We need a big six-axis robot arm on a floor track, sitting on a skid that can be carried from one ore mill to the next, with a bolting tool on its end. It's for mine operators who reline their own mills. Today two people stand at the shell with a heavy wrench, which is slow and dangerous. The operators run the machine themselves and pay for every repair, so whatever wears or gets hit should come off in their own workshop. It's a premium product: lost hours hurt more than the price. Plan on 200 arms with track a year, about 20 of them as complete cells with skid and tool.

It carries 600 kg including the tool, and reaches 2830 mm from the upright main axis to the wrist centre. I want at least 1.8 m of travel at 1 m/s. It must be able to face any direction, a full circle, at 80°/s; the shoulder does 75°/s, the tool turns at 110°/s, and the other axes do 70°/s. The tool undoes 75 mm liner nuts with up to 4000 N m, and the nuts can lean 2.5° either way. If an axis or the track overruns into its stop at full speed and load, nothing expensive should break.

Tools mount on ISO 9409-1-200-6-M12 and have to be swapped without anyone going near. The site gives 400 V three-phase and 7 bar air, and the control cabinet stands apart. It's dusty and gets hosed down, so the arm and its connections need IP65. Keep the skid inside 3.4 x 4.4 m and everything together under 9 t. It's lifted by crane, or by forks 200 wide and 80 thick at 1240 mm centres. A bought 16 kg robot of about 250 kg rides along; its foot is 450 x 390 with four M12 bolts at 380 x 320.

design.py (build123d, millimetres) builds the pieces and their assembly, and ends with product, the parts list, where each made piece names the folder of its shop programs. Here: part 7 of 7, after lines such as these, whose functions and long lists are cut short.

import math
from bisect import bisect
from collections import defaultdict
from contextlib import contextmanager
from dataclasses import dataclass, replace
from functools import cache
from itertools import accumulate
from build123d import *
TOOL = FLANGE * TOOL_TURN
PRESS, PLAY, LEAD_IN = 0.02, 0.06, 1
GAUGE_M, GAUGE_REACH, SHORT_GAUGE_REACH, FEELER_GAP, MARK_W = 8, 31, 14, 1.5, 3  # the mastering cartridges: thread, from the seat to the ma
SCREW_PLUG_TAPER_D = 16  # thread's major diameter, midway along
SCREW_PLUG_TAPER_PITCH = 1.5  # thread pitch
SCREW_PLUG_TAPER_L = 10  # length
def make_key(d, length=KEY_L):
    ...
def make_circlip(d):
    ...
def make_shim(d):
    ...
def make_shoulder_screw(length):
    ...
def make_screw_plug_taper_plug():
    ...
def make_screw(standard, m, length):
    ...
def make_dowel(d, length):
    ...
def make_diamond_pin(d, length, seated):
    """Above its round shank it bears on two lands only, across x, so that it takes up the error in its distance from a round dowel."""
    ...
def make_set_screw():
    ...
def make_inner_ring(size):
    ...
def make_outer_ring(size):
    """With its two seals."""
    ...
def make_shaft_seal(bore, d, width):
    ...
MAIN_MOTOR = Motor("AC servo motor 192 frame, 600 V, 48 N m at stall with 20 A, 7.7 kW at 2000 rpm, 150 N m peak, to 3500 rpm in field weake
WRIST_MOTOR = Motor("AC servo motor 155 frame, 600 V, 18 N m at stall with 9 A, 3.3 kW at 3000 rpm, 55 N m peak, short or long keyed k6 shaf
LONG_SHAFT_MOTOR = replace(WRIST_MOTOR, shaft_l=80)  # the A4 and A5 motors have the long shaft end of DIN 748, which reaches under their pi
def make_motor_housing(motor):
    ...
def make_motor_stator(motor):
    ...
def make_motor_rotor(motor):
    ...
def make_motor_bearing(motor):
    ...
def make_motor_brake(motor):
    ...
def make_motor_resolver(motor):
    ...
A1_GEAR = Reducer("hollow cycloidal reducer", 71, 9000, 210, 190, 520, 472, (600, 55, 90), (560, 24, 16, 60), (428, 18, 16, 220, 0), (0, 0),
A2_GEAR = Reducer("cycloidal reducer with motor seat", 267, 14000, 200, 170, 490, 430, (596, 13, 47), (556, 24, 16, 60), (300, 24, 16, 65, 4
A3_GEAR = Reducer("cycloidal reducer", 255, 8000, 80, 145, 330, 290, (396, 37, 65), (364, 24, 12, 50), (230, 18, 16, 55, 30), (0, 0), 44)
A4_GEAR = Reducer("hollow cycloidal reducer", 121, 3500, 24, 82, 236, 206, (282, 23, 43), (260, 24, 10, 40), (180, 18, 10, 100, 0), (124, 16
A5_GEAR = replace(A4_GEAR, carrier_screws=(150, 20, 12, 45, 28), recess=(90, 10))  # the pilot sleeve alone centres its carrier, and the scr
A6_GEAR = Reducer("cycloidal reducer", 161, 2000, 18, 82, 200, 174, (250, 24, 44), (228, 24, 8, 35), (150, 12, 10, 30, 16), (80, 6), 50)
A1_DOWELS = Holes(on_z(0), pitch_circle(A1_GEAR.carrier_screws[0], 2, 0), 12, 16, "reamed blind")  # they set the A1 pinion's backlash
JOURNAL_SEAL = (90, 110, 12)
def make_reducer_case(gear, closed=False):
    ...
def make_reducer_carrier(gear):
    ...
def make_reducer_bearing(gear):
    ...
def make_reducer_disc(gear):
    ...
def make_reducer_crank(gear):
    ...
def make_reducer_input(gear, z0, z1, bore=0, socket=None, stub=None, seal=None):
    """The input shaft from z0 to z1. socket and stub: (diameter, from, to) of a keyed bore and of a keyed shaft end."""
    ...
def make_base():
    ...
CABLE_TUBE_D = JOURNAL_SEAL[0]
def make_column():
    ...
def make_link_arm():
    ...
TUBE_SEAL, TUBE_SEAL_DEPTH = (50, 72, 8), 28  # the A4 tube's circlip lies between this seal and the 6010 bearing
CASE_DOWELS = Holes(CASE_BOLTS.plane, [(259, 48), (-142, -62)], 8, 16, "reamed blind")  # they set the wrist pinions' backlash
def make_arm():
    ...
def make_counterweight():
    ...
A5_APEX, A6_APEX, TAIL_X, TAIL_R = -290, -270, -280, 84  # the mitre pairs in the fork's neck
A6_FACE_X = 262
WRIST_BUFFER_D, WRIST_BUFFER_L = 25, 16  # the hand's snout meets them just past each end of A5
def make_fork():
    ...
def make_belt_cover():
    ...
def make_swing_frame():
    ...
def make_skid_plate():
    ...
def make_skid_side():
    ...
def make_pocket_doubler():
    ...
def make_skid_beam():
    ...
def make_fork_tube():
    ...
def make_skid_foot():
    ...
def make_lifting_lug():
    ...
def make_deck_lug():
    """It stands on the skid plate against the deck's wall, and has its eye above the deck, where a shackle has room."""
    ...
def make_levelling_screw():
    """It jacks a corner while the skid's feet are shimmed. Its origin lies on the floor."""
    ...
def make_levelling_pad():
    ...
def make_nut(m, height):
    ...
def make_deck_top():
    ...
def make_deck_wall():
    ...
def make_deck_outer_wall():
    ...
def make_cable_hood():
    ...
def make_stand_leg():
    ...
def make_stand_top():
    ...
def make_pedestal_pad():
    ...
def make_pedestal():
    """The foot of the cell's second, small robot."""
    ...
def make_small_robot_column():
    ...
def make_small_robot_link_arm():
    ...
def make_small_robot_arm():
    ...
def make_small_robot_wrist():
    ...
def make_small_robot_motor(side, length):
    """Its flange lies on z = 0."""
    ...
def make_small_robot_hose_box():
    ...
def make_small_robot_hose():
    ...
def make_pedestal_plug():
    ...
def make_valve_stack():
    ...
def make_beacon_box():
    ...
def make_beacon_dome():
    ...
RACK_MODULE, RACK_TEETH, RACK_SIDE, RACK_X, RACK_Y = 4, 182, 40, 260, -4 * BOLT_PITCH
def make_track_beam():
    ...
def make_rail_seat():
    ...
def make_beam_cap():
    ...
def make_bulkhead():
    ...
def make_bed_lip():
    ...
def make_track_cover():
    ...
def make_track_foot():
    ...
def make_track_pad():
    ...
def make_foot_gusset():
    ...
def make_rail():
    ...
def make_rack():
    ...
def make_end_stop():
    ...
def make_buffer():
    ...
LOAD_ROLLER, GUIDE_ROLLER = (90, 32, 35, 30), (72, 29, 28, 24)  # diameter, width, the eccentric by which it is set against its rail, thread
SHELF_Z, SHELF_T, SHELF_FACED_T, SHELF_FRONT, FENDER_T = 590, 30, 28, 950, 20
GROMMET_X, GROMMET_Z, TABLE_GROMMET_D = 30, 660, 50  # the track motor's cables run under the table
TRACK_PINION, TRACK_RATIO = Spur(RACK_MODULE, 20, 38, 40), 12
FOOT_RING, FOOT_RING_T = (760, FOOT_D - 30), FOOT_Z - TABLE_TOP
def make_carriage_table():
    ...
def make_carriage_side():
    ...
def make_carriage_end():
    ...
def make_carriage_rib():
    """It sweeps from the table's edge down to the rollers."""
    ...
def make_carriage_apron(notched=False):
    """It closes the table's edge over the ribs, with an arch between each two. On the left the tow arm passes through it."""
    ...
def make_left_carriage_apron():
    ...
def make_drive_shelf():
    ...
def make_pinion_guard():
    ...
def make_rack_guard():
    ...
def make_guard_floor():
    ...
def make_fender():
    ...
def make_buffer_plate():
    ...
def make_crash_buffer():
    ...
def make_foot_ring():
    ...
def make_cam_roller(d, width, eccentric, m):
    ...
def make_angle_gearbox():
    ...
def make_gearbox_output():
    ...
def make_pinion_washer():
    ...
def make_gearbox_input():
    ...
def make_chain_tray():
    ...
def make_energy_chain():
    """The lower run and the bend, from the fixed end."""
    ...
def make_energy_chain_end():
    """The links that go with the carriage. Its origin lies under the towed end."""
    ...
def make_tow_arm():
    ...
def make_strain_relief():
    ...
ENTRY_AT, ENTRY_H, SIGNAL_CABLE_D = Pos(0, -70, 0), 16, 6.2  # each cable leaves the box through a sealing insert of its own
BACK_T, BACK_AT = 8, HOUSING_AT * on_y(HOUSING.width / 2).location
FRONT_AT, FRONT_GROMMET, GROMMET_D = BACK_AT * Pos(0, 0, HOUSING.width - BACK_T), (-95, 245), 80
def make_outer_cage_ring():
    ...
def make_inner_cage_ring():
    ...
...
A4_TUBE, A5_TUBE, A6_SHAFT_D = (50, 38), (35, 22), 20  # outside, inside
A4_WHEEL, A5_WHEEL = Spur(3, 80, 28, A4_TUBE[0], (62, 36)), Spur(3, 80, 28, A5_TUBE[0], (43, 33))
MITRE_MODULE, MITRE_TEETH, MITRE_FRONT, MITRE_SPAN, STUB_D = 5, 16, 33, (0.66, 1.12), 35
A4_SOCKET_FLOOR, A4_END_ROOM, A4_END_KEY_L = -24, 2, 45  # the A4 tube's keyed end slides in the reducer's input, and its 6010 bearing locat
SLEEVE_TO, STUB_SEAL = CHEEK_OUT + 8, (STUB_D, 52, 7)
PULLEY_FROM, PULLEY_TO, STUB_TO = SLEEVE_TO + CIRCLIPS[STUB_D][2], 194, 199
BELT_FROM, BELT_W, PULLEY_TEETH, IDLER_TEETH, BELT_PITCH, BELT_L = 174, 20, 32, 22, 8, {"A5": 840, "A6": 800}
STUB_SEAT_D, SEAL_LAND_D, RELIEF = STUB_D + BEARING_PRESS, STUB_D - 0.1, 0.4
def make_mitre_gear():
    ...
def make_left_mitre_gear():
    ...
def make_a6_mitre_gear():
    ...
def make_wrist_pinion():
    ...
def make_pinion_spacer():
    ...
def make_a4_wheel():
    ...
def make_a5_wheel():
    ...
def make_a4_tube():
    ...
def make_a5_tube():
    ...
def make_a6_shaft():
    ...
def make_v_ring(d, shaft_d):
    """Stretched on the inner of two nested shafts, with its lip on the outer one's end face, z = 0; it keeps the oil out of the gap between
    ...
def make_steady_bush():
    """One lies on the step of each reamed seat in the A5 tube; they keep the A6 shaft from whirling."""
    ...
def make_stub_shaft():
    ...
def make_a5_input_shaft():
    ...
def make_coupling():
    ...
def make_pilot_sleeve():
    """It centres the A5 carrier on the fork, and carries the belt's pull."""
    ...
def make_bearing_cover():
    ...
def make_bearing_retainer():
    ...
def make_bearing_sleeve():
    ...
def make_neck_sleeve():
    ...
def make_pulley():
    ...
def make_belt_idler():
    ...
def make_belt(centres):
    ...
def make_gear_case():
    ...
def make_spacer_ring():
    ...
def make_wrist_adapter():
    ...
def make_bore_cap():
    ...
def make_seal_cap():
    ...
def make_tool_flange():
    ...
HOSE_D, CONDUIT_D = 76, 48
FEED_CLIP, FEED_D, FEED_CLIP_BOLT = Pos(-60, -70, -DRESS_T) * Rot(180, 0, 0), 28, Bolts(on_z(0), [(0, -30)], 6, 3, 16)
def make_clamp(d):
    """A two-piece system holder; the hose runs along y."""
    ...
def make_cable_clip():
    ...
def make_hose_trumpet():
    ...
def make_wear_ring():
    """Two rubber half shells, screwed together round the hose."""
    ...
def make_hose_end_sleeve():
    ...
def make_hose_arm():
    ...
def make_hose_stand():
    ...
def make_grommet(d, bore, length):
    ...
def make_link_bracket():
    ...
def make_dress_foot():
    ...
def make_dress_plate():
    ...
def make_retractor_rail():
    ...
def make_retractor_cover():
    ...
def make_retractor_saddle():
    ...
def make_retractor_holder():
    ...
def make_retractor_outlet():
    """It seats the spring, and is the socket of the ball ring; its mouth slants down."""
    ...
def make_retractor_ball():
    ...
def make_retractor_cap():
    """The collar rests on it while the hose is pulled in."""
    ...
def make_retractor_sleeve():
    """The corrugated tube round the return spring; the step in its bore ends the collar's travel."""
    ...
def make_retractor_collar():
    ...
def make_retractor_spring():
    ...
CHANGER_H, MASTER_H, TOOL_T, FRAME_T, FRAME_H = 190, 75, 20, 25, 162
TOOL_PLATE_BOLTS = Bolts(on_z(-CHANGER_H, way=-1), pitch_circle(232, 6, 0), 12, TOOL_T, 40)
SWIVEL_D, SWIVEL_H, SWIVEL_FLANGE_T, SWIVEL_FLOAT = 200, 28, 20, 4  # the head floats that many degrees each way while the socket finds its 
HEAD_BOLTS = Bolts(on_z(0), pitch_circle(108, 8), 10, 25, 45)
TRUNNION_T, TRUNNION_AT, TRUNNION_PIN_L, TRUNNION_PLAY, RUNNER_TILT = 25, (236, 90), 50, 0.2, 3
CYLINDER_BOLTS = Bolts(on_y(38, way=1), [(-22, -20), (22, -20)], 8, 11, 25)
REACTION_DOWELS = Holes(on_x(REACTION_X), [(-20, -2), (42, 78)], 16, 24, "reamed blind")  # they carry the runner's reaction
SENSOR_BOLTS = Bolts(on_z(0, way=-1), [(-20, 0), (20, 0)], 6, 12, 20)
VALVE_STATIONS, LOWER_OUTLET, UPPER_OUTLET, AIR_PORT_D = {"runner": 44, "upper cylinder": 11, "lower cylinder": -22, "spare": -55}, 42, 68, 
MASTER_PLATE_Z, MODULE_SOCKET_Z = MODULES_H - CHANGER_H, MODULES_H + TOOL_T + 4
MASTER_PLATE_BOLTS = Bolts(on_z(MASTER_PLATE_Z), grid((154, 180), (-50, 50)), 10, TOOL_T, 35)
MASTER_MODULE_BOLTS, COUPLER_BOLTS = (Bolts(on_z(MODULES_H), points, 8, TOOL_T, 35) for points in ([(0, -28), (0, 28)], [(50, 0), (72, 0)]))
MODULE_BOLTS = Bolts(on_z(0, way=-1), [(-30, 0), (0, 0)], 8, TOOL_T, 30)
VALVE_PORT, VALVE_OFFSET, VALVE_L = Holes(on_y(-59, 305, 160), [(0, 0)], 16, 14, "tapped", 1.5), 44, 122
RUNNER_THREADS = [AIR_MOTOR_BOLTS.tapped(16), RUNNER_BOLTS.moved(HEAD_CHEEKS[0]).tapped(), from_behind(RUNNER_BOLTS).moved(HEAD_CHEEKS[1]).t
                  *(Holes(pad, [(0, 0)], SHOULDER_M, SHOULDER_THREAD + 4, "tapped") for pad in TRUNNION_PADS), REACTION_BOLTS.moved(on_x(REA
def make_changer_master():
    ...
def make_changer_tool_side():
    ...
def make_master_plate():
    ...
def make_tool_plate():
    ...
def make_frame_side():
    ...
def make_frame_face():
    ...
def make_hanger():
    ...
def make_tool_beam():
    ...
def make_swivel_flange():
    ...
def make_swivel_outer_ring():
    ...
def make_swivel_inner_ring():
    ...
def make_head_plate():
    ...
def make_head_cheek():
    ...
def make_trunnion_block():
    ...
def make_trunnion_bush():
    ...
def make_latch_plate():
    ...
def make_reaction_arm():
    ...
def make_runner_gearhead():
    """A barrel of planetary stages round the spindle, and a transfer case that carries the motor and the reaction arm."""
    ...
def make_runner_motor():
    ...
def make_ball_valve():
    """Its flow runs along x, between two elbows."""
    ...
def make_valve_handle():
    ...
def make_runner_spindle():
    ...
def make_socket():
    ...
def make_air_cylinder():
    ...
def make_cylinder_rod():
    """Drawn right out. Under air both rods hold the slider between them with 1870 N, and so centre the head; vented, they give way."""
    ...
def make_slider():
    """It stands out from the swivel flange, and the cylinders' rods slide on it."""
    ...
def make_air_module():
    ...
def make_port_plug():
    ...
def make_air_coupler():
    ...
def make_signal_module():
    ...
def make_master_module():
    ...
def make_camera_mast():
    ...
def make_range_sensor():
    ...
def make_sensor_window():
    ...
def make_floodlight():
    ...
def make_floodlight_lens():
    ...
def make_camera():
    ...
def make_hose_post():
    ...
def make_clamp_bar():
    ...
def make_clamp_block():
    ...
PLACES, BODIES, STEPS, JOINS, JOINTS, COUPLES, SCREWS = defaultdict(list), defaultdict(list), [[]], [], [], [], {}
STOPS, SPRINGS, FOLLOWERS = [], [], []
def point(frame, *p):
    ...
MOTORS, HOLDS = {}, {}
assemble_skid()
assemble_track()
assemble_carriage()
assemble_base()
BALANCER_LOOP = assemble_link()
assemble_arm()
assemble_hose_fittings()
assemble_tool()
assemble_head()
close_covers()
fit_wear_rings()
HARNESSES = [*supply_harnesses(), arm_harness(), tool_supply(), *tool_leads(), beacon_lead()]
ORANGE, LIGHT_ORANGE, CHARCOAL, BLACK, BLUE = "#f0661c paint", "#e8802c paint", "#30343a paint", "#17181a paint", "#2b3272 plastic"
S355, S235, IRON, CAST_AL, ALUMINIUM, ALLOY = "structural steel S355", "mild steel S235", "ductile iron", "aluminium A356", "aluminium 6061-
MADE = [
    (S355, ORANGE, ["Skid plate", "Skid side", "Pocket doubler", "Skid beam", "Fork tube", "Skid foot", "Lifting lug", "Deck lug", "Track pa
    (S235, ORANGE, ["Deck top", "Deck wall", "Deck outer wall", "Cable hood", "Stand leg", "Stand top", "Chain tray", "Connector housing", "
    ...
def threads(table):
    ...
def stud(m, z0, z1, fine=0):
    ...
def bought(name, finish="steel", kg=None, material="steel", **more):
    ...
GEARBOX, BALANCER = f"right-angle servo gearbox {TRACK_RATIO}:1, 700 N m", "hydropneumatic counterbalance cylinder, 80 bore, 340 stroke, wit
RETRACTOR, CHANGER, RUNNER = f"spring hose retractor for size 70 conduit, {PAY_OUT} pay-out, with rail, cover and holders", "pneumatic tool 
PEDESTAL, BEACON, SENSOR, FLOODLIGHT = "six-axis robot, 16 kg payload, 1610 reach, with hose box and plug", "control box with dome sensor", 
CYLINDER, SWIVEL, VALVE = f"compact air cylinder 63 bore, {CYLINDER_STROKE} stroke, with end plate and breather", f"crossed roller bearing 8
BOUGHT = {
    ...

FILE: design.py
    "Cable entry": bought(f"split cable entry frame with gasket and eight slit sealing inserts for {SIGNAL_CABLE_D} cable, IP66", "black plastic", 0.12, "PA6"),
    "Balancer cylinder": bought(BALANCER, BLACK, 24, threads=threads([ACCUMULATOR_PORTS])), "Balancer rod": bought(BALANCER, "chrome", 8), "Accumulator": bought(BALANCER, BLACK, 7, threads=stud(24, 0, -18)),
    "Coupling": bought("keyed sleeve coupling 32 / 20"), "Pulley": bought("timing pulley 8M, 32 teeth, 20 mm belt, bore 35, keyway"),
    **{f"{axis} belt": bought(f"high-torque timing belt 8M, {BELT_W} wide, {length} long", "black rubber", 0.08, "rubber", flexible=True) for axis, length in BELT_L.items()},
    "Belt idler": bought(f"eccentric belt tensioner with idler 8M, {IDLER_TEETH} teeth, on a sealed bearing"), "Steady bush": bought("PTFE-lined plain bush 20 x 23 x 20", "bronze"),
    "Bore cap": bought("sealing end cap 42 x 7", "black rubber"),
    "Gear oil plug": bought("taper screw plug DIN906 M16x1.5, steel, hexagon socket 8", "blackened steel", material=S235, grams=12.3,
                             threads=[{**stud(SCREW_PLUG_TAPER_D, 0, -SCREW_PLUG_TAPER_L, SCREW_PLUG_TAPER_PITCH)[0], "taper": "1:16"}]),
    **{name: bought("shaft seal {} x {} x {}, FKM".format(*size), "black rubber", material="rubber FKM") for name, size in (("Journal seal", JOURNAL_SEAL), ("Tube seal", TUBE_SEAL), ("Stub seal", STUB_SEAL))},
    **{f"V-ring {d}": bought(f"V-ring seal V-{d}A, FKM", "black rubber", material="rubber FKM") for d in (STUB_D, A6_SHAFT_D)},
    "Oil plug": bought("screw plug M24 with captive seal", "blackened steel", threads=stud(24, 0, -14)),
    "Strain relief": bought("split seven-way cable clamp block", "black plastic", material="PA6"),
    "Cable clip": bought(f"P-clip for a {FEED_D} bundle, hole 6.6", "black plastic", material="PA6"),
    "A1 grommet": bought("split cable grommet 80 / 41", "black rubber", material="rubber NBR"), "Housing grommet": bought("split panel grommet 80 / 41", "black rubber", material="rubber NBR"),
    "Carriage grommet": bought("split cable grommet 40 / 16", "black rubber", material="rubber NBR"), "Cable guide": bought("open edge grommet 80 / 64", "black rubber", material="rubber NBR"),
    "Table grommet": bought(f"split cable grommet {TABLE_GROMMET_D} / 16", "black rubber", material="rubber NBR"),
    "Wear ring": bought("split hose protector for size 70 conduit", "black rubber", 0.12, "rubber"),
    "Hose trumpet": bought("trumpet for a size 70 system holder", "black plastic", 0.15, "PA6"), "Hose end sleeve": bought("end sleeve for a size 70 system holder", "black plastic", 0.03, "PA6"),
    "Hose clamp": bought("two-piece system holder for size 70 conduit", "black plastic", 0.3, "PA6"), "Conduit clamp": bought("two-piece system holder for size 36 conduit", "black plastic", 0.15, "PA6"),
    "Retractor rail": bought(RETRACTOR, "aluminium", 3.5, "aluminium"), "Retractor cover": bought(RETRACTOR, "#c5dc46 plastic", 0.8, "ABS"),
    "Retractor holder": bought(RETRACTOR, "black plastic", 0.4, "PA6"), "Retractor sleeve": bought(RETRACTOR, BLUE, 0.6, "PA6"), "Retractor saddle": bought(RETRACTOR, "black plastic", 0.1, "PA6"),
    "Retractor outlet": bought(RETRACTOR, "black plastic", 0.25, "PA6"), "Retractor ball": bought(RETRACTOR, "black plastic", 0.15, "PA6"), "Retractor cap": bought(RETRACTOR, "black plastic", 0.1, "PA6"),
    "Retractor collar": bought(RETRACTOR, "black plastic", 0.06, "PA6"), "Retractor spring": bought(RETRACTOR, kg=0.4, material="spring steel"),
    "Changer master": bought(CHANGER, BLACK, 12, "aluminium", threads=threads([MASTER_PLATE_BOLTS.tapped(MASTER_PLATE_Z + MASTER_H - 1)])), "Changer tool side": bought(CHANGER, CHARCOAL, 11, "aluminium", threads=threads([TOOL_PLATE_BOLTS.tapped()])),
    "Air module": bought("field-bus valve manifold 24 V, one 5/3 exhaust-centre valve and three 5/2 valves, with silencers", "aluminium", 2.4, "aluminium", threads=threads([MODULE_BOLTS.tapped()])),
    "Port plug": bought(f"push-in blanking plug {AIR_PORT_D}", "#c0203a plastic", material="PA6"),
    "Signal module": bought("24 V signal module for the tool changer, tool side", "black plastic", 0.55, "aluminium", threads=threads([MODULE_BOLTS.tapped()])),
    "Master module": bought("24 V signal module for the tool changer, master side with spring contacts", "black plastic", 0.55, "aluminium", threads=threads([MASTER_MODULE_BOLTS.tapped()])),
    "Air coupler": bought("self-sealing air coupling for the tool changer, master side", "aluminium", 0.5, "aluminium", threads=threads([COUPLER_BOLTS.tapped()])),
    "Swivel outer ring": bought(SWIVEL, "blackened steel"), "Swivel inner ring": bought(SWIVEL, "blackened steel", threads=threads([HEAD_BOLTS.tapped(SWIVEL_H - 3)])),
    "Ball valve": bought(VALVE, "chrome", 0.4, "brass", threads=stud(16, 0, -10, 1.5)), "Valve handle": bought(VALVE, "#b0202a paint", 0.02, "aluminium"),
    "Range sensor": bought(SENSOR, CHARCOAL, 0.9, "aluminium", threads=threads([SENSOR_BOLTS.tapped()])), "Sensor window": bought(SENSOR, "#1f3f78 plastic", 0.02, "PC"),
    "Floodlight": bought(FLOODLIGHT, BLACK, 0.4, "aluminium", threads=threads([SENSOR_BOLTS.tapped()])), "Floodlight lens": bought(FLOODLIGHT, "white plastic", 0.01, "PC"),
    "Camera": bought("industrial camera 24 V 4 W in a sealed tube", BLACK, 0.6, "aluminium", threads=threads([SENSOR_BOLTS.tapped()])),
    "Air cylinder": bought(CYLINDER, "aluminium", 1.1, "aluminium", threads=threads([CYLINDER_BOLTS.tapped()])), "Cylinder rod": bought(CYLINDER, "chrome", 0.4),
    "Runner gearhead": bought(RUNNER, "#55585c paint", 24, threads=threads(RUNNER_THREADS)), "Runner motor": bought(RUNNER, "aluminium", 6, "aluminium", threads=threads([VALVE_PORT])), "Runner spindle": bought(RUNNER, kg=1.4),
    "Socket": bought("impact socket 75 mm, 1 1/2 inch drive, with retaining clip", "zinc steel", 3.8),
}


def folder_of(name):
    return name.lower().replace(" ", "_")


def copies(name, shape):
    return [place * shape for place in PLACES[name]]


if __name__ == "__main__":
    assembly = Compound(children=[
        *copies("Skid plate", make_skid_plate()),  # Skid plate
        *copies("Fork tube", make_fork_tube()),  # Fork tube
        *copies("Skid beam", make_skid_beam()),  # Skid beam
        *copies("Skid foot", make_skid_foot()),  # Skid foot
        *copies("Skid side", make_skid_side()),  # Skid side
        *copies("Pocket doubler", make_pocket_doubler()),  # Pocket doubler
        *copies("Lifting lug", make_lifting_lug()),  # Lifting lug
        *copies("Deck lug", make_deck_lug()),  # Deck lug
        *copies("Deck wall", make_deck_wall()),  # Deck wall
        *copies("Deck outer wall", make_deck_outer_wall()),  # Deck outer wall
        *copies("Deck top", make_deck_top()),  # Deck top
        *copies("Cable hood", make_cable_hood()),  # Cable hood
        *copies("Pedestal pad", make_pedestal_pad()),  # Pedestal pad
        *copies("Stand leg", make_stand_leg()),  # Stand leg
        *copies("Stand top", make_stand_top()),  # Stand top
        *copies("Track pad", make_track_pad()),  # Track pad
        *copies("Chain tray", make_chain_tray()),  # Chain tray
        *copies("Track beam", make_track_beam()),  # Track beam
        *copies("Bulkhead", make_bulkhead()),  # Bulkhead
        *copies("Track cover", make_track_cover()),  # Track cover
        *copies("Bed lip", make_bed_lip()),  # Bed lip
        *copies("Rail seat", make_rail_seat()),  # Rail seat
        *copies("Beam cap", make_beam_cap()),  # Beam cap
        *copies("Foot gusset", make_foot_gusset()),  # Foot gusset
        *copies("Track foot", make_track_foot()),  # Track foot
        *copies("Levelling pad", make_levelling_pad()),  # Levelling pad
        *copies("Levelling screw", make_levelling_screw()),  # Levelling screw
        *copies("Nut M24", make_nut(24, 21.5)),  # Nut M24
        *copies("Rail", make_rail()),  # Rail
        *copies("Rack", make_rack()),  # Rack
        *copies("Rack dowel", make_dowel(10, 60)),  # Rack dowel
        *copies("Pedestal", make_pedestal()),  # Pedestal
        *copies("Pedestal plug", make_pedestal_plug()),  # Pedestal plug
        *copies("Small robot column", make_small_robot_column()),  # Small robot column
        *copies("Small robot link arm", make_small_robot_link_arm()),  # Small robot link arm
        *copies("Small robot arm", make_small_robot_arm()),  # Small robot arm
        *copies("Small robot wrist", make_small_robot_wrist()),  # Small robot wrist
        *copies("Small robot hose box", make_small_robot_hose_box()),  # Small robot hose box
        *copies("Small robot hose", make_small_robot_hose()),  # Small robot hose
        *copies("Small robot main motor", make_small_robot_motor(126, 255)),  # Small robot main motor
        *copies("Small robot wrist motor", make_small_robot_motor(82, 215)),  # Small robot wrist motor
        *copies("Valve stack", make_valve_stack()),  # Valve stack
        *copies("Beacon box", make_beacon_box()),  # Beacon box
        *copies("Beacon dome", make_beacon_dome()),  # Beacon dome
        *copies("Carriage table", make_carriage_table()),  # Carriage table
        *copies("Carriage side", make_carriage_side()),  # Carriage side
        *copies("Carriage rib", make_carriage_rib()),  # Carriage rib
        *copies("Carriage apron", make_carriage_apron()),  # Carriage apron
        *copies("Left carriage apron", make_left_carriage_apron()),  # Left carriage apron
        *copies("Carriage end", make_carriage_end()),  # Carriage end
        *copies("Drive shelf", make_drive_shelf()),  # Drive shelf
        *copies("Fender", make_fender()),  # Fender
        *copies("Buffer plate", make_buffer_plate()),  # Buffer plate
        *copies("Crash buffer", make_crash_buffer()),  # Crash buffer
        *copies("Pinion guard", make_pinion_guard()),  # Pinion guard
        *copies("Rack guard", make_rack_guard()),  # Rack guard
        *copies("Guard floor", make_guard_floor()),  # Guard floor
        *copies("Foot ring", make_foot_ring()),  # Foot ring
        *copies("Hose stand", make_hose_stand()),  # Hose stand
        *copies("Tow arm", make_tow_arm()),  # Tow arm
        *copies("Cam roller", make_cam_roller(*GUIDE_ROLLER)),  # Cam roller
        *copies("Load roller", make_cam_roller(*LOAD_ROLLER)),  # Load roller
        *copies("Nut M30", make_nut(30, 25.6)),  # Nut M30
        *copies("Carriage grommet", make_grommet(40, 16, FENDER_T)),  # Carriage grommet
        *copies("Table grommet", make_grommet(TABLE_GROMMET_D, 16, 20)),  # Table grommet
        *copies("End stop", make_end_stop()),  # End stop
        *copies("Track buffer", make_buffer()),  # Track buffer
        *copies("Angle gearbox", make_angle_gearbox()),  # Angle gearbox
        *copies("Gearbox output", make_gearbox_output()),  # Gearbox output
        *copies("Gearbox input", make_gearbox_input()),  # Gearbox input
        *copies("Track pinion", make_track_pinion()),  # Track pinion
        *copies("Pinion washer", make_pinion_washer()),  # Pinion washer
        *copies("Wrist motor housing", make_motor_housing(WRIST_MOTOR)),  # Wrist motor housing
        *copies("Wrist motor stator", make_motor_stator(WRIST_MOTOR)),  # Wrist motor stator
        *copies("Wrist motor bearing", make_motor_bearing(WRIST_MOTOR)),  # Wrist motor bearing
        *copies("Wrist motor brake", make_motor_brake(WRIST_MOTOR)),  # Wrist motor brake
        *copies("Wrist motor resolver", make_motor_resolver(WRIST_MOTOR)),  # Wrist motor resolver
        *copies("Wrist motor rotor", make_motor_rotor(WRIST_MOTOR)),  # Wrist motor rotor
        *copies("Wrist motor long rotor", make_motor_rotor(LONG_SHAFT_MOTOR)),  # Wrist motor long rotor
        *copies("Base", make_base()),  # Base
        *copies("Drum", make_drum()),  # Drum
        *copies("Base dowel", make_dowel(20, 50)),  # Base dowel
        *copies("Base diamond pin", make_diamond_pin(20, 50, FOOT_RING_T - 1)),  # Base diamond pin
        *copies("Stop track", make_stop_track()),  # Stop track
        *copies("Stop abutment", make_stop_abutment()),  # Stop abutment
        *copies("Crash damper", make_crash_damper()),  # Crash damper
        *copies("Damper pad", make_damper_pad()),  # Damper pad
        *copies("Trailing stop", make_trailing_stop()),  # Trailing stop
        *copies("Stop keeper", make_stop_keeper()),  # Stop keeper
        *copies("A1 reducer case", make_reducer_case(A1_GEAR)),  # A1 reducer case
        *copies("A1 reducer carrier", make_reducer_carrier(A1_GEAR)),  # A1 reducer carrier
        *copies("A1 reducer input", make_reducer_input(A1_GEAR, -A1_GEAR.length, 5, CABLE_TUBE_D + 6, stub=(A1_WHEEL.bore + PRESS, 0, 35), seal=JOURNAL_SEAL)),  # A1 reducer input
        *copies("A1 main bearing", make_reducer_bearing(A1_GEAR)),  # A1 main bearing
        *copies("A1 cycloid disc", make_reducer_disc(A1_GEAR)),  # A1 cycloid disc
        *copies("A1 reducer crank", make_reducer_crank(A1_GEAR)),  # A1 reducer crank
        *copies("A1 wheel", make_a1_wheel()),  # A1 wheel
        *copies("Dowel", make_dowel(12, 30)),  # Dowel
        *copies("Diamond pin", make_diamond_pin(12, 30, A1_DOWELS.depth - 1)),  # Diamond pin
        *copies("Column", make_column()),  # Column
        *copies("Cable tube", make_cable_tube()),  # Cable tube
        *copies("Cable guide", make_grommet(GROMMET_D, 64, 20)),  # Cable guide
        *copies("Gear oil plug", make_screw_plug_taper_plug()),  # Gear oil plug
        *copies("Gauge cartridge", make_gauge_cartridge(GAUGE_REACH)),  # Gauge cartridge
        *copies("Short gauge cartridge", make_gauge_cartridge(SHORT_GAUGE_REACH)),  # Short gauge cartridge
        *copies("Gauge holder", make_gauge_holder()),  # Gauge holder
        *copies("Gauge bracket", make_gauge_bracket()),  # Gauge bracket
        *copies("Screw M5x20", make_screw("ISO4762", 5, 20)),  # Screw M5x20
        *copies("Screw M4x16", make_screw("ISO4762", 4, 16)),  # Screw M4x16
        *copies("A1 grommet", make_grommet(GROMMET_D, 41, 30)),  # A1 grommet
        *copies("Main motor housing", make_motor_housing(MAIN_MOTOR)),  # Main motor housing
        *copies("Main motor stator", make_motor_stator(MAIN_MOTOR)),  # Main motor stator
        *copies("Main motor bearing", make_motor_bearing(MAIN_MOTOR)),  # Main motor bearing
        *copies("Main motor brake", make_motor_brake(MAIN_MOTOR)),  # Main motor brake
        *copies("Main motor resolver", make_motor_resolver(MAIN_MOTOR)),  # Main motor resolver
        *copies("Main motor rotor", make_motor_rotor(MAIN_MOTOR)),  # Main motor rotor
        *copies("A1 pinion", make_a1_pinion()),  # A1 pinion
        *copies("Cage foot", make_cage_foot()),  # Cage foot
        *copies("Cage post", make_cage_post()),  # Cage post
        *copies("Cage rib", make_cage_rib()),  # Cage rib
        *copies("Outer cage ring", make_outer_cage_ring()),  # Outer cage ring
        *copies("Inner cage ring", make_inner_cage_ring()),  # Inner cage ring
        *copies("Floor cage ring", make_floor_cage_ring()),  # Floor cage ring
        *copies("Energy chain", make_energy_chain()),  # Energy chain
        *copies("Energy chain end", make_energy_chain_end()),  # Energy chain end
        *copies("Connector housing", make_connector_housing()),  # Connector housing
        *copies("Housing back", make_housing_back()),  # Housing back
        *copies("Conduit clamp", make_clamp(CONDUIT_D)),  # Conduit clamp
        *copies("Nut M8", make_nut(8, 6.8)),  # Nut M8
        *copies("Housing front", make_housing_front()),  # Housing front
        *copies("Housing grommet", make_grommet(GROMMET_D, 41, BACK_T)),  # Housing grommet
        *copies("Bulkhead socket", make_bulkhead_socket()),  # Bulkhead socket
        *copies("Main hood plug", make_main_hood_plug()),  # Main hood plug
        *copies("Hood plug", make_hood_plug()),  # Hood plug
        *copies("Resolver box", make_resolver_box()),  # Resolver box
        *copies("Cable entry", make_cable_entry()),  # Cable entry
        *copies("Screw M4x25", make_screw("ISO4762", 4, 25)),  # Screw M4x25
        *copies("Resolver board", make_resolver_board()),  # Resolver board
        *copies("Link arm", make_link_arm()),  # Link arm
        *copies("Bore cap", make_bore_cap()),  # Bore cap
        *copies("A2 reducer case", make_a2_case()),  # A2 reducer case
        *copies("A2 reducer carrier", make_reducer_carrier(A2_GEAR)),  # A2 reducer carrier
        *copies("A2 reducer input", make_reducer_input(A2_GEAR, -A2_GEAR.length, -8, socket=(MAIN_MOTOR.hub_bore, -82, -8))),  # A2 reducer input
        *copies("A2 main bearing", make_reducer_bearing(A2_GEAR)),  # A2 main bearing
        *copies("A2 cycloid disc", make_reducer_disc(A2_GEAR)),  # A2 cycloid disc
        *copies("A2 reducer crank", make_reducer_crank(A2_GEAR)),  # A2 reducer crank
        *copies("Stop segment", make_stop_segment()),  # Stop segment
        *copies("Shoulder buffer", make_buffer()),  # Shoulder buffer
        *copies("Balancer pin", make_balancer_pin()),  # Balancer pin
        *copies("Bearing 22212 inner", make_inner_ring("22212")),  # Bearing 22212 inner
        *copies("Bearing 22212 outer", make_outer_ring("22212")),  # Bearing 22212 outer
        *copies("Balancer cylinder", make_balancer_cylinder()),  # Balancer cylinder
        *copies("Balancer rod", make_balancer_rod()),  # Balancer rod
        *copies("Accumulator", make_accumulator()),  # Accumulator
        *copies("Pin washer", make_pin_washer()),  # Pin washer
        *copies("Circlip 110", make_circlip(110)),  # Circlip 110
        *copies("Arm", make_arm()),  # Arm
        *copies("A3 reducer case", make_a3_case()),  # A3 reducer case
        *copies("A3 reducer carrier", make_reducer_carrier(A3_GEAR)),  # A3 reducer carrier
        *copies("A3 reducer input", make_a3_input()),  # A3 reducer input
        *copies("A3 main bearing", make_reducer_bearing(A3_GEAR)),  # A3 main bearing
        *copies("A3 cycloid disc", make_reducer_disc(A3_GEAR)),  # A3 cycloid disc
        *copies("A3 reducer crank", make_reducer_crank(A3_GEAR)),  # A3 reducer crank
        *copies("Head cover", make_head_cover()),  # Head cover
        *copies("Elbow stop", make_elbow_stop()),  # Elbow stop
        *copies("Spacer ring", make_spacer_ring()),  # Spacer ring
        *copies("Wrist adapter", make_wrist_adapter()),  # Wrist adapter
        *copies("Fork", make_fork()),  # Fork
        *copies("Wrist buffer", make_dowel(WRIST_BUFFER_D + 0.2, WRIST_BUFFER_L)),  # Wrist buffer
        *copies("Circlip 20", make_circlip(20)),  # Circlip 20
        *copies("Circlip 35", make_circlip(35)),  # Circlip 35
        *copies("Shim 20", make_shim(20)),  # Shim 20
        *copies("Shim 35", make_shim(35)),  # Shim 35
        *copies("Bearing cover", make_bearing_cover()),  # Bearing cover
        *copies("Pilot sleeve", make_pilot_sleeve()),  # Pilot sleeve
        *copies("Stub seal", make_shaft_seal(SEAL_LAND_D, *STUB_SEAL[1:])),  # Stub seal
        *copies("A6 shaft", make_a6_shaft()),  # A6 shaft
        *copies("Key 6x6x25", make_key(A6_SHAFT_D)),  # Key 6x6x25
        *copies("A6 mitre gear", make_a6_mitre_gear()),  # A6 mitre gear
        *copies("Bearing 6004 inner", make_inner_ring("6004")),  # Bearing 6004 inner
        *copies("Bearing 6004 outer", make_outer_ring("6004")),  # Bearing 6004 outer
        *copies("A5 tube", make_a5_tube()),  # A5 tube
        *copies("Steady bush", make_steady_bush()),  # Steady bush
        *copies("Bearing 6007 inner", make_inner_ring("6007")),  # Bearing 6007 inner
        *copies("Bearing 6007 outer", make_outer_ring("6007")),  # Bearing 6007 outer
        *copies("Neck sleeve", make_neck_sleeve()),  # Neck sleeve
        *copies("Key 10x6x25", make_key(STUB_D)),  # Key 10x6x25
        *copies("Mitre gear", make_mitre_gear()),  # Mitre gear
        *copies("Left mitre gear", make_left_mitre_gear()),  # Left mitre gear
        *copies("Swing frame", make_swing_frame()),  # Swing frame
        *copies("A5 reducer case", make_reducer_case(A5_GEAR, closed=True)),  # A5 reducer case
        *copies("A5 reducer carrier", make_reducer_carrier(A5_GEAR)),  # A5 reducer carrier
        *copies("A5 reducer input", make_reducer_input(A5_GEAR, -A5_GEAR.length, -18, socket=(STUB_D + 0.04, -60, -18))),  # A5 reducer input
        *copies("A4 main bearing", make_reducer_bearing(A4_GEAR)),  # A4 main bearing
        *copies("A5 cycloid disc", make_reducer_disc(A5_GEAR)),  # A5 cycloid disc
        *copies("A4 reducer crank", make_reducer_crank(A4_GEAR)),  # A4 reducer crank
        *copies("Bearing sleeve", make_bearing_sleeve()),  # Bearing sleeve
        *copies("Stub shaft", make_stub_shaft()),  # Stub shaft
        *copies("A6 reducer case", make_reducer_case(A6_GEAR)),  # A6 reducer case
        *copies("A6 reducer carrier", make_reducer_carrier(A6_GEAR)),  # A6 reducer carrier
        *copies("A6 reducer input", make_reducer_input(A6_GEAR, PULLEY_FROM - A6_FACE_X, -8, socket=(STUB_D, PULLEY_FROM - A6_FACE_X, STUB_TO + 2 - A6_FACE_X))),  # A6 reducer input
        *copies("A6 main bearing", make_reducer_bearing(A6_GEAR)),  # A6 main bearing
        *copies("A6 cycloid disc", make_reducer_disc(A6_GEAR)),  # A6 cycloid disc
        *copies("A6 reducer crank", make_reducer_crank(A6_GEAR)),  # A6 reducer crank
        *copies("Bearing 6018 inner", make_inner_ring("6018")),  # Bearing 6018 inner
        *copies("Bearing 6018 outer", make_outer_ring("6018")),  # Bearing 6018 outer
        *copies("Seal cap", make_seal_cap()),  # Seal cap
        *copies("Journal seal", make_shaft_seal(*JOURNAL_SEAL)),  # Journal seal
        *copies("A5 input shaft", make_a5_input_shaft()),  # A5 input shaft
        *copies("Pulley", make_pulley()),  # Pulley
        *copies("A5 belt", make_belt(-A5_APEX)),  # A5 belt
        *copies("Belt idler", make_belt_idler()),  # Belt idler
        *copies("Belt cover", make_belt_cover()),  # Belt cover
        *copies("A6 belt", make_belt(-A6_APEX)),  # A6 belt
        *copies("Tool flange", make_tool_flange()),  # Tool flange
        *copies("A4 reducer case", make_reducer_case(A4_GEAR)),  # A4 reducer case
        *copies("A4 reducer carrier", make_reducer_carrier(A4_GEAR)),  # A4 reducer carrier
        *copies("A4 reducer input", make_reducer_input(A4_GEAR, -A4_GEAR.length, -18, A5_TUBE[0] + 3, socket=(A4_TUBE[0], -A4_GEAR.length, A4_SOCKET_FLOOR))),  # A4 reducer input
        *copies("A4 cycloid disc", make_reducer_disc(A4_GEAR)),  # A4 cycloid disc
        *copies("A4 tube", make_a4_tube()),  # A4 tube
        *copies("Key 14x6x25", make_key(A4_TUBE[0])),  # Key 14x6x25
        *copies("Key 14x6x45", make_key(A4_TUBE[0], A4_END_KEY_L)),  # Key 14x6x45
        *copies("Tube seal", make_shaft_seal(*TUBE_SEAL)),  # Tube seal
        *copies("V-ring 35", make_v_ring(STUB_D, STUB_D - RELIEF - 0.1)),  # V-ring 35
        *copies("V-ring 20", make_v_ring(A6_SHAFT_D, A6_SHAFT_D - 0.1)),  # V-ring 20
        *copies("Side cap", make_side_cap()),  # Side cap
        *copies("Oil plug", make_oil_plug()),  # Oil plug
        *copies("Bearing 6010 inner", make_inner_ring("6010")),  # Bearing 6010 inner
        *copies("Bearing 6010 outer", make_outer_ring("6010")),  # Bearing 6010 outer
        *copies("Circlip 50", make_circlip(A4_TUBE[0])),  # Circlip 50
        *copies("Bearing retainer", make_bearing_retainer()),  # Bearing retainer
        *copies("A4 wheel", make_a4_wheel()),  # A4 wheel
        *copies("A5 wheel", make_a5_wheel()),  # A5 wheel
        *copies("Case dowel", make_dowel(8, 30)),  # Case dowel

        *copies("Case diamond pin", make_diamond_pin(8, 30, CASE_DOWELS.depth - 1)),  # Case diamond pin
        *copies("Gear case", make_gear_case()),  # Gear case
        *copies("Coupling", make_coupling()),  # Coupling
        *copies("Wrist pinion", make_wrist_pinion()),  # Wrist pinion
        *copies("Pinion spacer", make_pinion_spacer()),  # Pinion spacer
        *copies("Hose arm", make_hose_arm()),  # Hose arm
        *copies("Hose clamp", make_clamp(HOSE_D)),  # Hose clamp
        *copies("Strain relief", make_strain_relief()),  # Strain relief
        *copies("Link bracket", make_link_bracket()),  # Link bracket
        *copies("Dress foot", make_dress_foot()),  # Dress foot
        *copies("Dress plate", make_dress_plate()),  # Dress plate
        *copies("Retractor rail", make_retractor_rail()),  # Retractor rail
        *copies("Retractor cover", make_retractor_cover()),  # Retractor cover
        *copies("Retractor outlet", make_retractor_outlet()),  # Retractor outlet
        *copies("Retractor cap", make_retractor_cap()),  # Retractor cap
        *copies("Retractor ball", make_retractor_ball()),  # Retractor ball
        *copies("Retractor sleeve", make_retractor_sleeve()),  # Retractor sleeve
        *copies("Retractor holder", make_retractor_holder()),  # Retractor holder
        *copies("Retractor saddle", make_retractor_saddle()),  # Retractor saddle
        *copies("Retractor collar", make_retractor_collar()),  # Retractor collar
        *copies("Retractor spring", make_retractor_spring()),  # Retractor spring
        *copies("Changer master", make_changer_master()),  # Changer master
        *copies("Changer tool side", make_changer_tool_side()),  # Changer tool side
        *copies("Master plate", make_master_plate()),  # Master plate
        *copies("Master module", make_master_module()),  # Master module
        *copies("Air coupler", make_air_coupler()),  # Air coupler
        *copies("Hose trumpet", make_hose_trumpet()),  # Hose trumpet
        *copies("Wear ring", make_wear_ring()),  # Wear ring
        *copies("Hose end sleeve", make_hose_end_sleeve()),  # Hose end sleeve
        *copies("Cable clip", make_cable_clip()),  # Cable clip
        *copies("Tool plate", make_tool_plate()),  # Tool plate
        *copies("Frame side", make_frame_side()),  # Frame side
        *copies("Frame face", make_frame_face()),  # Frame face
        *copies("Air module", make_air_module()),  # Air module
        *copies("Port plug", make_port_plug()),  # Port plug
        *copies("Signal module", make_signal_module()),  # Signal module
        *copies("Hose post", make_hose_post()),  # Hose post
        *copies("Clamp bar", make_clamp_bar()),  # Clamp bar
        *copies("Clamp block", make_clamp_block()),  # Clamp block
        *copies("Set screw", make_set_screw()),  # Set screw
        *copies("Camera mast", make_camera_mast()),  # Camera mast
        *copies("Range sensor", make_range_sensor()),  # Range sensor
        *copies("Sensor window", make_sensor_window()),  # Sensor window
        *copies("Floodlight", make_floodlight()),  # Floodlight
        *copies("Floodlight lens", make_floodlight_lens()),  # Floodlight lens
        *copies("Camera", make_camera()),  # Camera
        *copies("Hanger", make_hanger()),  # Hanger
        *copies("Tool beam", make_tool_beam()),  # Tool beam
        *copies("Swivel flange", make_swivel_flange()),  # Swivel flange
        *copies("Screw M12x55", make_screw("ISO4762", 12, 55)),  # Screw M12x55
        *copies("Swivel outer ring", make_swivel_outer_ring()),  # Swivel outer ring
        *copies("Swivel inner ring", make_swivel_inner_ring()),  # Swivel inner ring
        *copies("Head plate", make_head_plate()),  # Head plate
        *copies("Slider", make_slider()),  # Slider
        *copies("Air cylinder", make_air_cylinder()),  # Air cylinder
        *copies("Cylinder rod", make_cylinder_rod()),  # Cylinder rod
        *copies("Head cheek", make_head_cheek()),  # Head cheek
        *copies("Runner gearhead", make_runner_gearhead()),  # Runner gearhead
        *copies("Runner motor", make_runner_motor()),  # Runner motor
        *copies("Runner spindle", make_runner_spindle()),  # Runner spindle
        *copies("Trunnion block", make_trunnion_block()),  # Trunnion block
        *copies("Trunnion bush", make_trunnion_bush()),  # Trunnion bush
        *copies("Trunnion pin", make_shoulder_screw(TRUNNION_PIN_L)),  # Trunnion pin
        *copies("Ball valve", make_ball_valve()),  # Ball valve
        *copies("Valve handle", make_valve_handle()),  # Valve handle
        *copies("Latch plate", make_latch_plate()),  # Latch plate
        *copies("Reaction dowel", make_dowel(16, 50)),  # Reaction dowel
        *copies("Reaction diamond pin", make_diamond_pin(16, 50, REACTION_DOWELS.depth - 1)),  # Reaction diamond pin
        *copies("Reaction arm", make_reaction_arm()),  # Reaction arm
        *copies("Socket", make_socket()),  # Socket
        *copies("Counterweight", make_counterweight()),  # Counterweight
        *copies("Housing hatch", make_housing_hatch()),  # Housing hatch
        *copies("Screw M6x12", make_screw("ISO4762", 6, 12)),  # Screw M6x12
        *copies("Hatch gasket", make_hatch_gasket()),  # Hatch gasket
        *copies("Resolver box lid", make_resolver_box_lid()),  # Resolver box lid
        *copies("Flange bolt M12x40", make_screw("DIN6921", 12, 40)),  # Flange bolt M12x40
        *copies("Flange bolt M16x45", make_screw("DIN6921", 16, 45)),  # Flange bolt M16x45
        *copies("Flange bolt M16x50", make_screw("DIN6921", 16, 50)),  # Flange bolt M16x50
        *copies("Flange bolt M16x85", make_screw("DIN6921", 16, 85)),  # Flange bolt M16x85
        *copies("Flange bolt M20x50", make_screw("DIN6921", 20, 50)),  # Flange bolt M20x50
        *copies("Bolt M8x16", make_screw("ISO4017", 8, 16)),  # Bolt M8x16
        *copies("Bolt M12x25", make_screw("ISO4017", 12, 25)),  # Bolt M12x25
        *copies("Bolt M16x30", make_screw("ISO4017", 16, 30)),  # Bolt M16x30
        *copies("Bolt M24x100", make_screw("ISO4017", 24, 100)),  # Bolt M24x100
        *copies("Screw M3x8", make_screw("ISO4762", 3, 8)),  # Screw M3x8
        *copies("Screw M4x10", make_screw("ISO4762", 4, 10)),  # Screw M4x10
        *copies("Screw M5x16", make_screw("ISO4762", 5, 16)),  # Screw M5x16
        *copies("Screw M6x16", make_screw("ISO4762", 6, 16)),  # Screw M6x16
        *copies("Screw M6x20", make_screw("ISO4762", 6, 20)),  # Screw M6x20
        *copies("Screw M6x25", make_screw("ISO4762", 6, 25)),  # Screw M6x25
        *copies("Screw M6x35", make_screw("ISO4762", 6, 35)),  # Screw M6x35
        *copies("Screw M6x70", make_screw("ISO4762", 6, 70)),  # Screw M6x70
        *copies("Screw M8x16", make_screw("ISO4762", 8, 16)),  # Screw M8x16
        *copies("Screw M8x20", make_screw("ISO4762", 8, 20)),  # Screw M8x20
        *copies("Screw M8x25", make_screw("ISO4762", 8, 25)),  # Screw M8x25
        *copies("Screw M8x30", make_screw("ISO4762", 8, 30)),  # Screw M8x30
        *copies("Screw M8x35", make_screw("ISO4762", 8, 35)),  # Screw M8x35
        *copies("Screw M8x40", make_screw("ISO4762", 8, 40)),  # Screw M8x40
        *copies("Screw M8x110", make_screw("ISO4762", 8, 110)),  # Screw M8x110
        *copies("Screw M8x150", make_screw("ISO4762", 8, 150)),  # Screw M8x150
        *copies("Screw M10x20", make_screw("ISO4762", 10, 20)),  # Screw M10x20
        *copies("Screw M10x25", make_screw("ISO4762", 10, 25)),  # Screw M10x25
        *copies("Screw M10x30", make_screw("ISO4762", 10, 30)),  # Screw M10x30
        *copies("Screw M10x35", make_screw("ISO4762", 10, 35)),  # Screw M10x35
        *copies("Screw M10x40", make_screw("ISO4762", 10, 40)),  # Screw M10x40
        *copies("Screw M10x45", make_screw("ISO4762", 10, 45)),  # Screw M10x45
        *copies("Screw M10x100", make_screw("ISO4762", 10, 100)),  # Screw M10x100
        *copies("Screw M12x30", make_screw("ISO4762", 12, 30)),  # Screw M12x30
        *copies("Screw M12x35", make_screw("ISO4762", 12, 35)),  # Screw M12x35
        *copies("Screw M12x40", make_screw("ISO4762", 12, 40)),  # Screw M12x40
        *copies("Screw M12x45", make_screw("ISO4762", 12, 45)),  # Screw M12x45
        *copies("Screw M12x50", make_screw("ISO4762", 12, 50)),  # Screw M12x50
        *copies("Screw M12x65", make_screw("ISO4762", 12, 65)),  # Screw M12x65
        *copies("Screw M12x70", make_screw("ISO4762", 12, 70)),  # Screw M12x70
        *copies("Screw M16x45", make_screw("ISO4762", 16, 45)),  # Screw M16x45
        *copies("Screw M16x55", make_screw("ISO4762", 16, 55)),  # Screw M16x55
        *copies("Screw M16x60", make_screw("ISO4762", 16, 60)),  # Screw M16x60
        *copies("Screw M16x65", make_screw("ISO4762", 16, 65)),  # Screw M16x65
        *copies("Screw M16x70", make_screw("ISO4762", 16, 70)),  # Screw M16x70
        *copies("Screw M16x110", make_screw("ISO4762", 16, 110)),  # Screw M16x110
        *copies("Screw M16x220", make_screw("ISO4762", 16, 220)),  # Screw M16x220
        *copies("Screw M20x180", make_screw("ISO4762", 20, 180)),  # Screw M20x180
    ])

    EFFICIENCY = 0.8
    RATIOS = {"track": TRACK_RATIO * 2000 / (RACK_MODULE * TRACK_PINION.teeth), "A1": A1_GEAR.ratio * A1_WHEEL.teeth / A1_PINION.teeth, "A2": A2_GEAR.ratio, "A3": A3_GEAR.ratio,
              "A4": A4_GEAR.ratio * A4_WHEEL.teeth / WRIST_PINION.teeth, "A5": A5_GEAR.ratio * A5_WHEEL.teeth / WRIST_PINION.teeth, "A6": A6_GEAR.ratio}
    SPEEDS = {"track": 1000, "A1": 80, "A2": 75, "A3": 70, "A4": 70, "A5": 70, "A6": 110}
    TORQUES = {MAIN_MOTOR: (48, 150), WRIST_MOTOR: (18, 45)}  # N m at the motor: without end, and as the inverter limits it
    REDUCERS = {"A1": A1_GEAR, "A2": A2_GEAR, "A3": A3_GEAR, "A4": A4_GEAR, "A5": A5_GEAR, "A6": A6_GEAR}

    def ratings(axis):
        """What the motor gives through its gearing, as far as the reducer bears it."""
        rated, peak = (round(torque * RATIOS[axis] * EFFICIENCY, -1) for torque in TORQUES[MOTORS[axis]["motor"]])
        limit = REDUCERS[axis].rated if axis in REDUCERS else math.inf
        return {"rated": min(rated, limit), "peak": min(peak, 2.5 * limit)}

    product = {
        "name": "Heavy-payload six-axis robot on a track and skid",
        "yearly": 200,  # of the arm and its track; skid and tool are built to order in far smaller numbers
        "pieces": {**{name: {"folder": folder_of(name), "material": material, "finish": finish} for material, finish, names in MADE for name in names}, **BOUGHT},
        "bodies": BODIES,
        "joins": JOINS,
        "joints": JOINTS,
        "couples": COUPLES,
        "loops": [BALANCER_LOOP],
        "stops": STOPS,
        "springs": SPRINGS,
        "followers": FOLLOWERS,
        "drives": [*({"joint": axis, "by": [unit["stator"], unit["rotor"]], **ratings(axis), "speed": SPEEDS[axis], "brake": True, **({"with": "A4"} if axis in ("A5", "A6") else {})} for axis, unit in MOTORS.items()),
                   {"joint": "spindle", "by": ["Runner gearhead-1", "Runner spindle-1"], "rated": 3000, "peak": 4000, "speed": 60}],
        "tools": [{"on": "Tool flange-1", "at": point(TOOL, 0, 0, 0), "payload_kg": 600}],  # the bolting tool is part of this load
        "harnesses": HARNESSES,
        "order": STEPS[0],
        "show": [{"move": {"track": 900, "A1": 18, "A2": -35, "A3": -5, "A4": 14, "A5": -8, "A6": 12, "near retractor": 30, "far retractor": 30}, "seconds": 1.8},
                 {"move": {"track": 300, "A1": 5, "A2": -15, "A3": -57, "A4": 0, "A5": -18, "A6": 5, "near retractor": 0, "far retractor": 0}, "seconds": 1.4},
                 {"move": {"track": -300, "swivel": 3}, "seconds": 0.9}, {"move": {"spindle": 70}, "seconds": 1.2, "steady": True},
                 {"move": {"track": 0, "A1": 0, "A2": 0, "A3": 0, "A5": 0, "A6": 0, "swivel": 0}, "seconds": 1.7}],
        "spec": {"grams": 7_750_000, "ip": 65},  # of the arm, its resolver box and its connector housing; the rack is only sheltered
    }
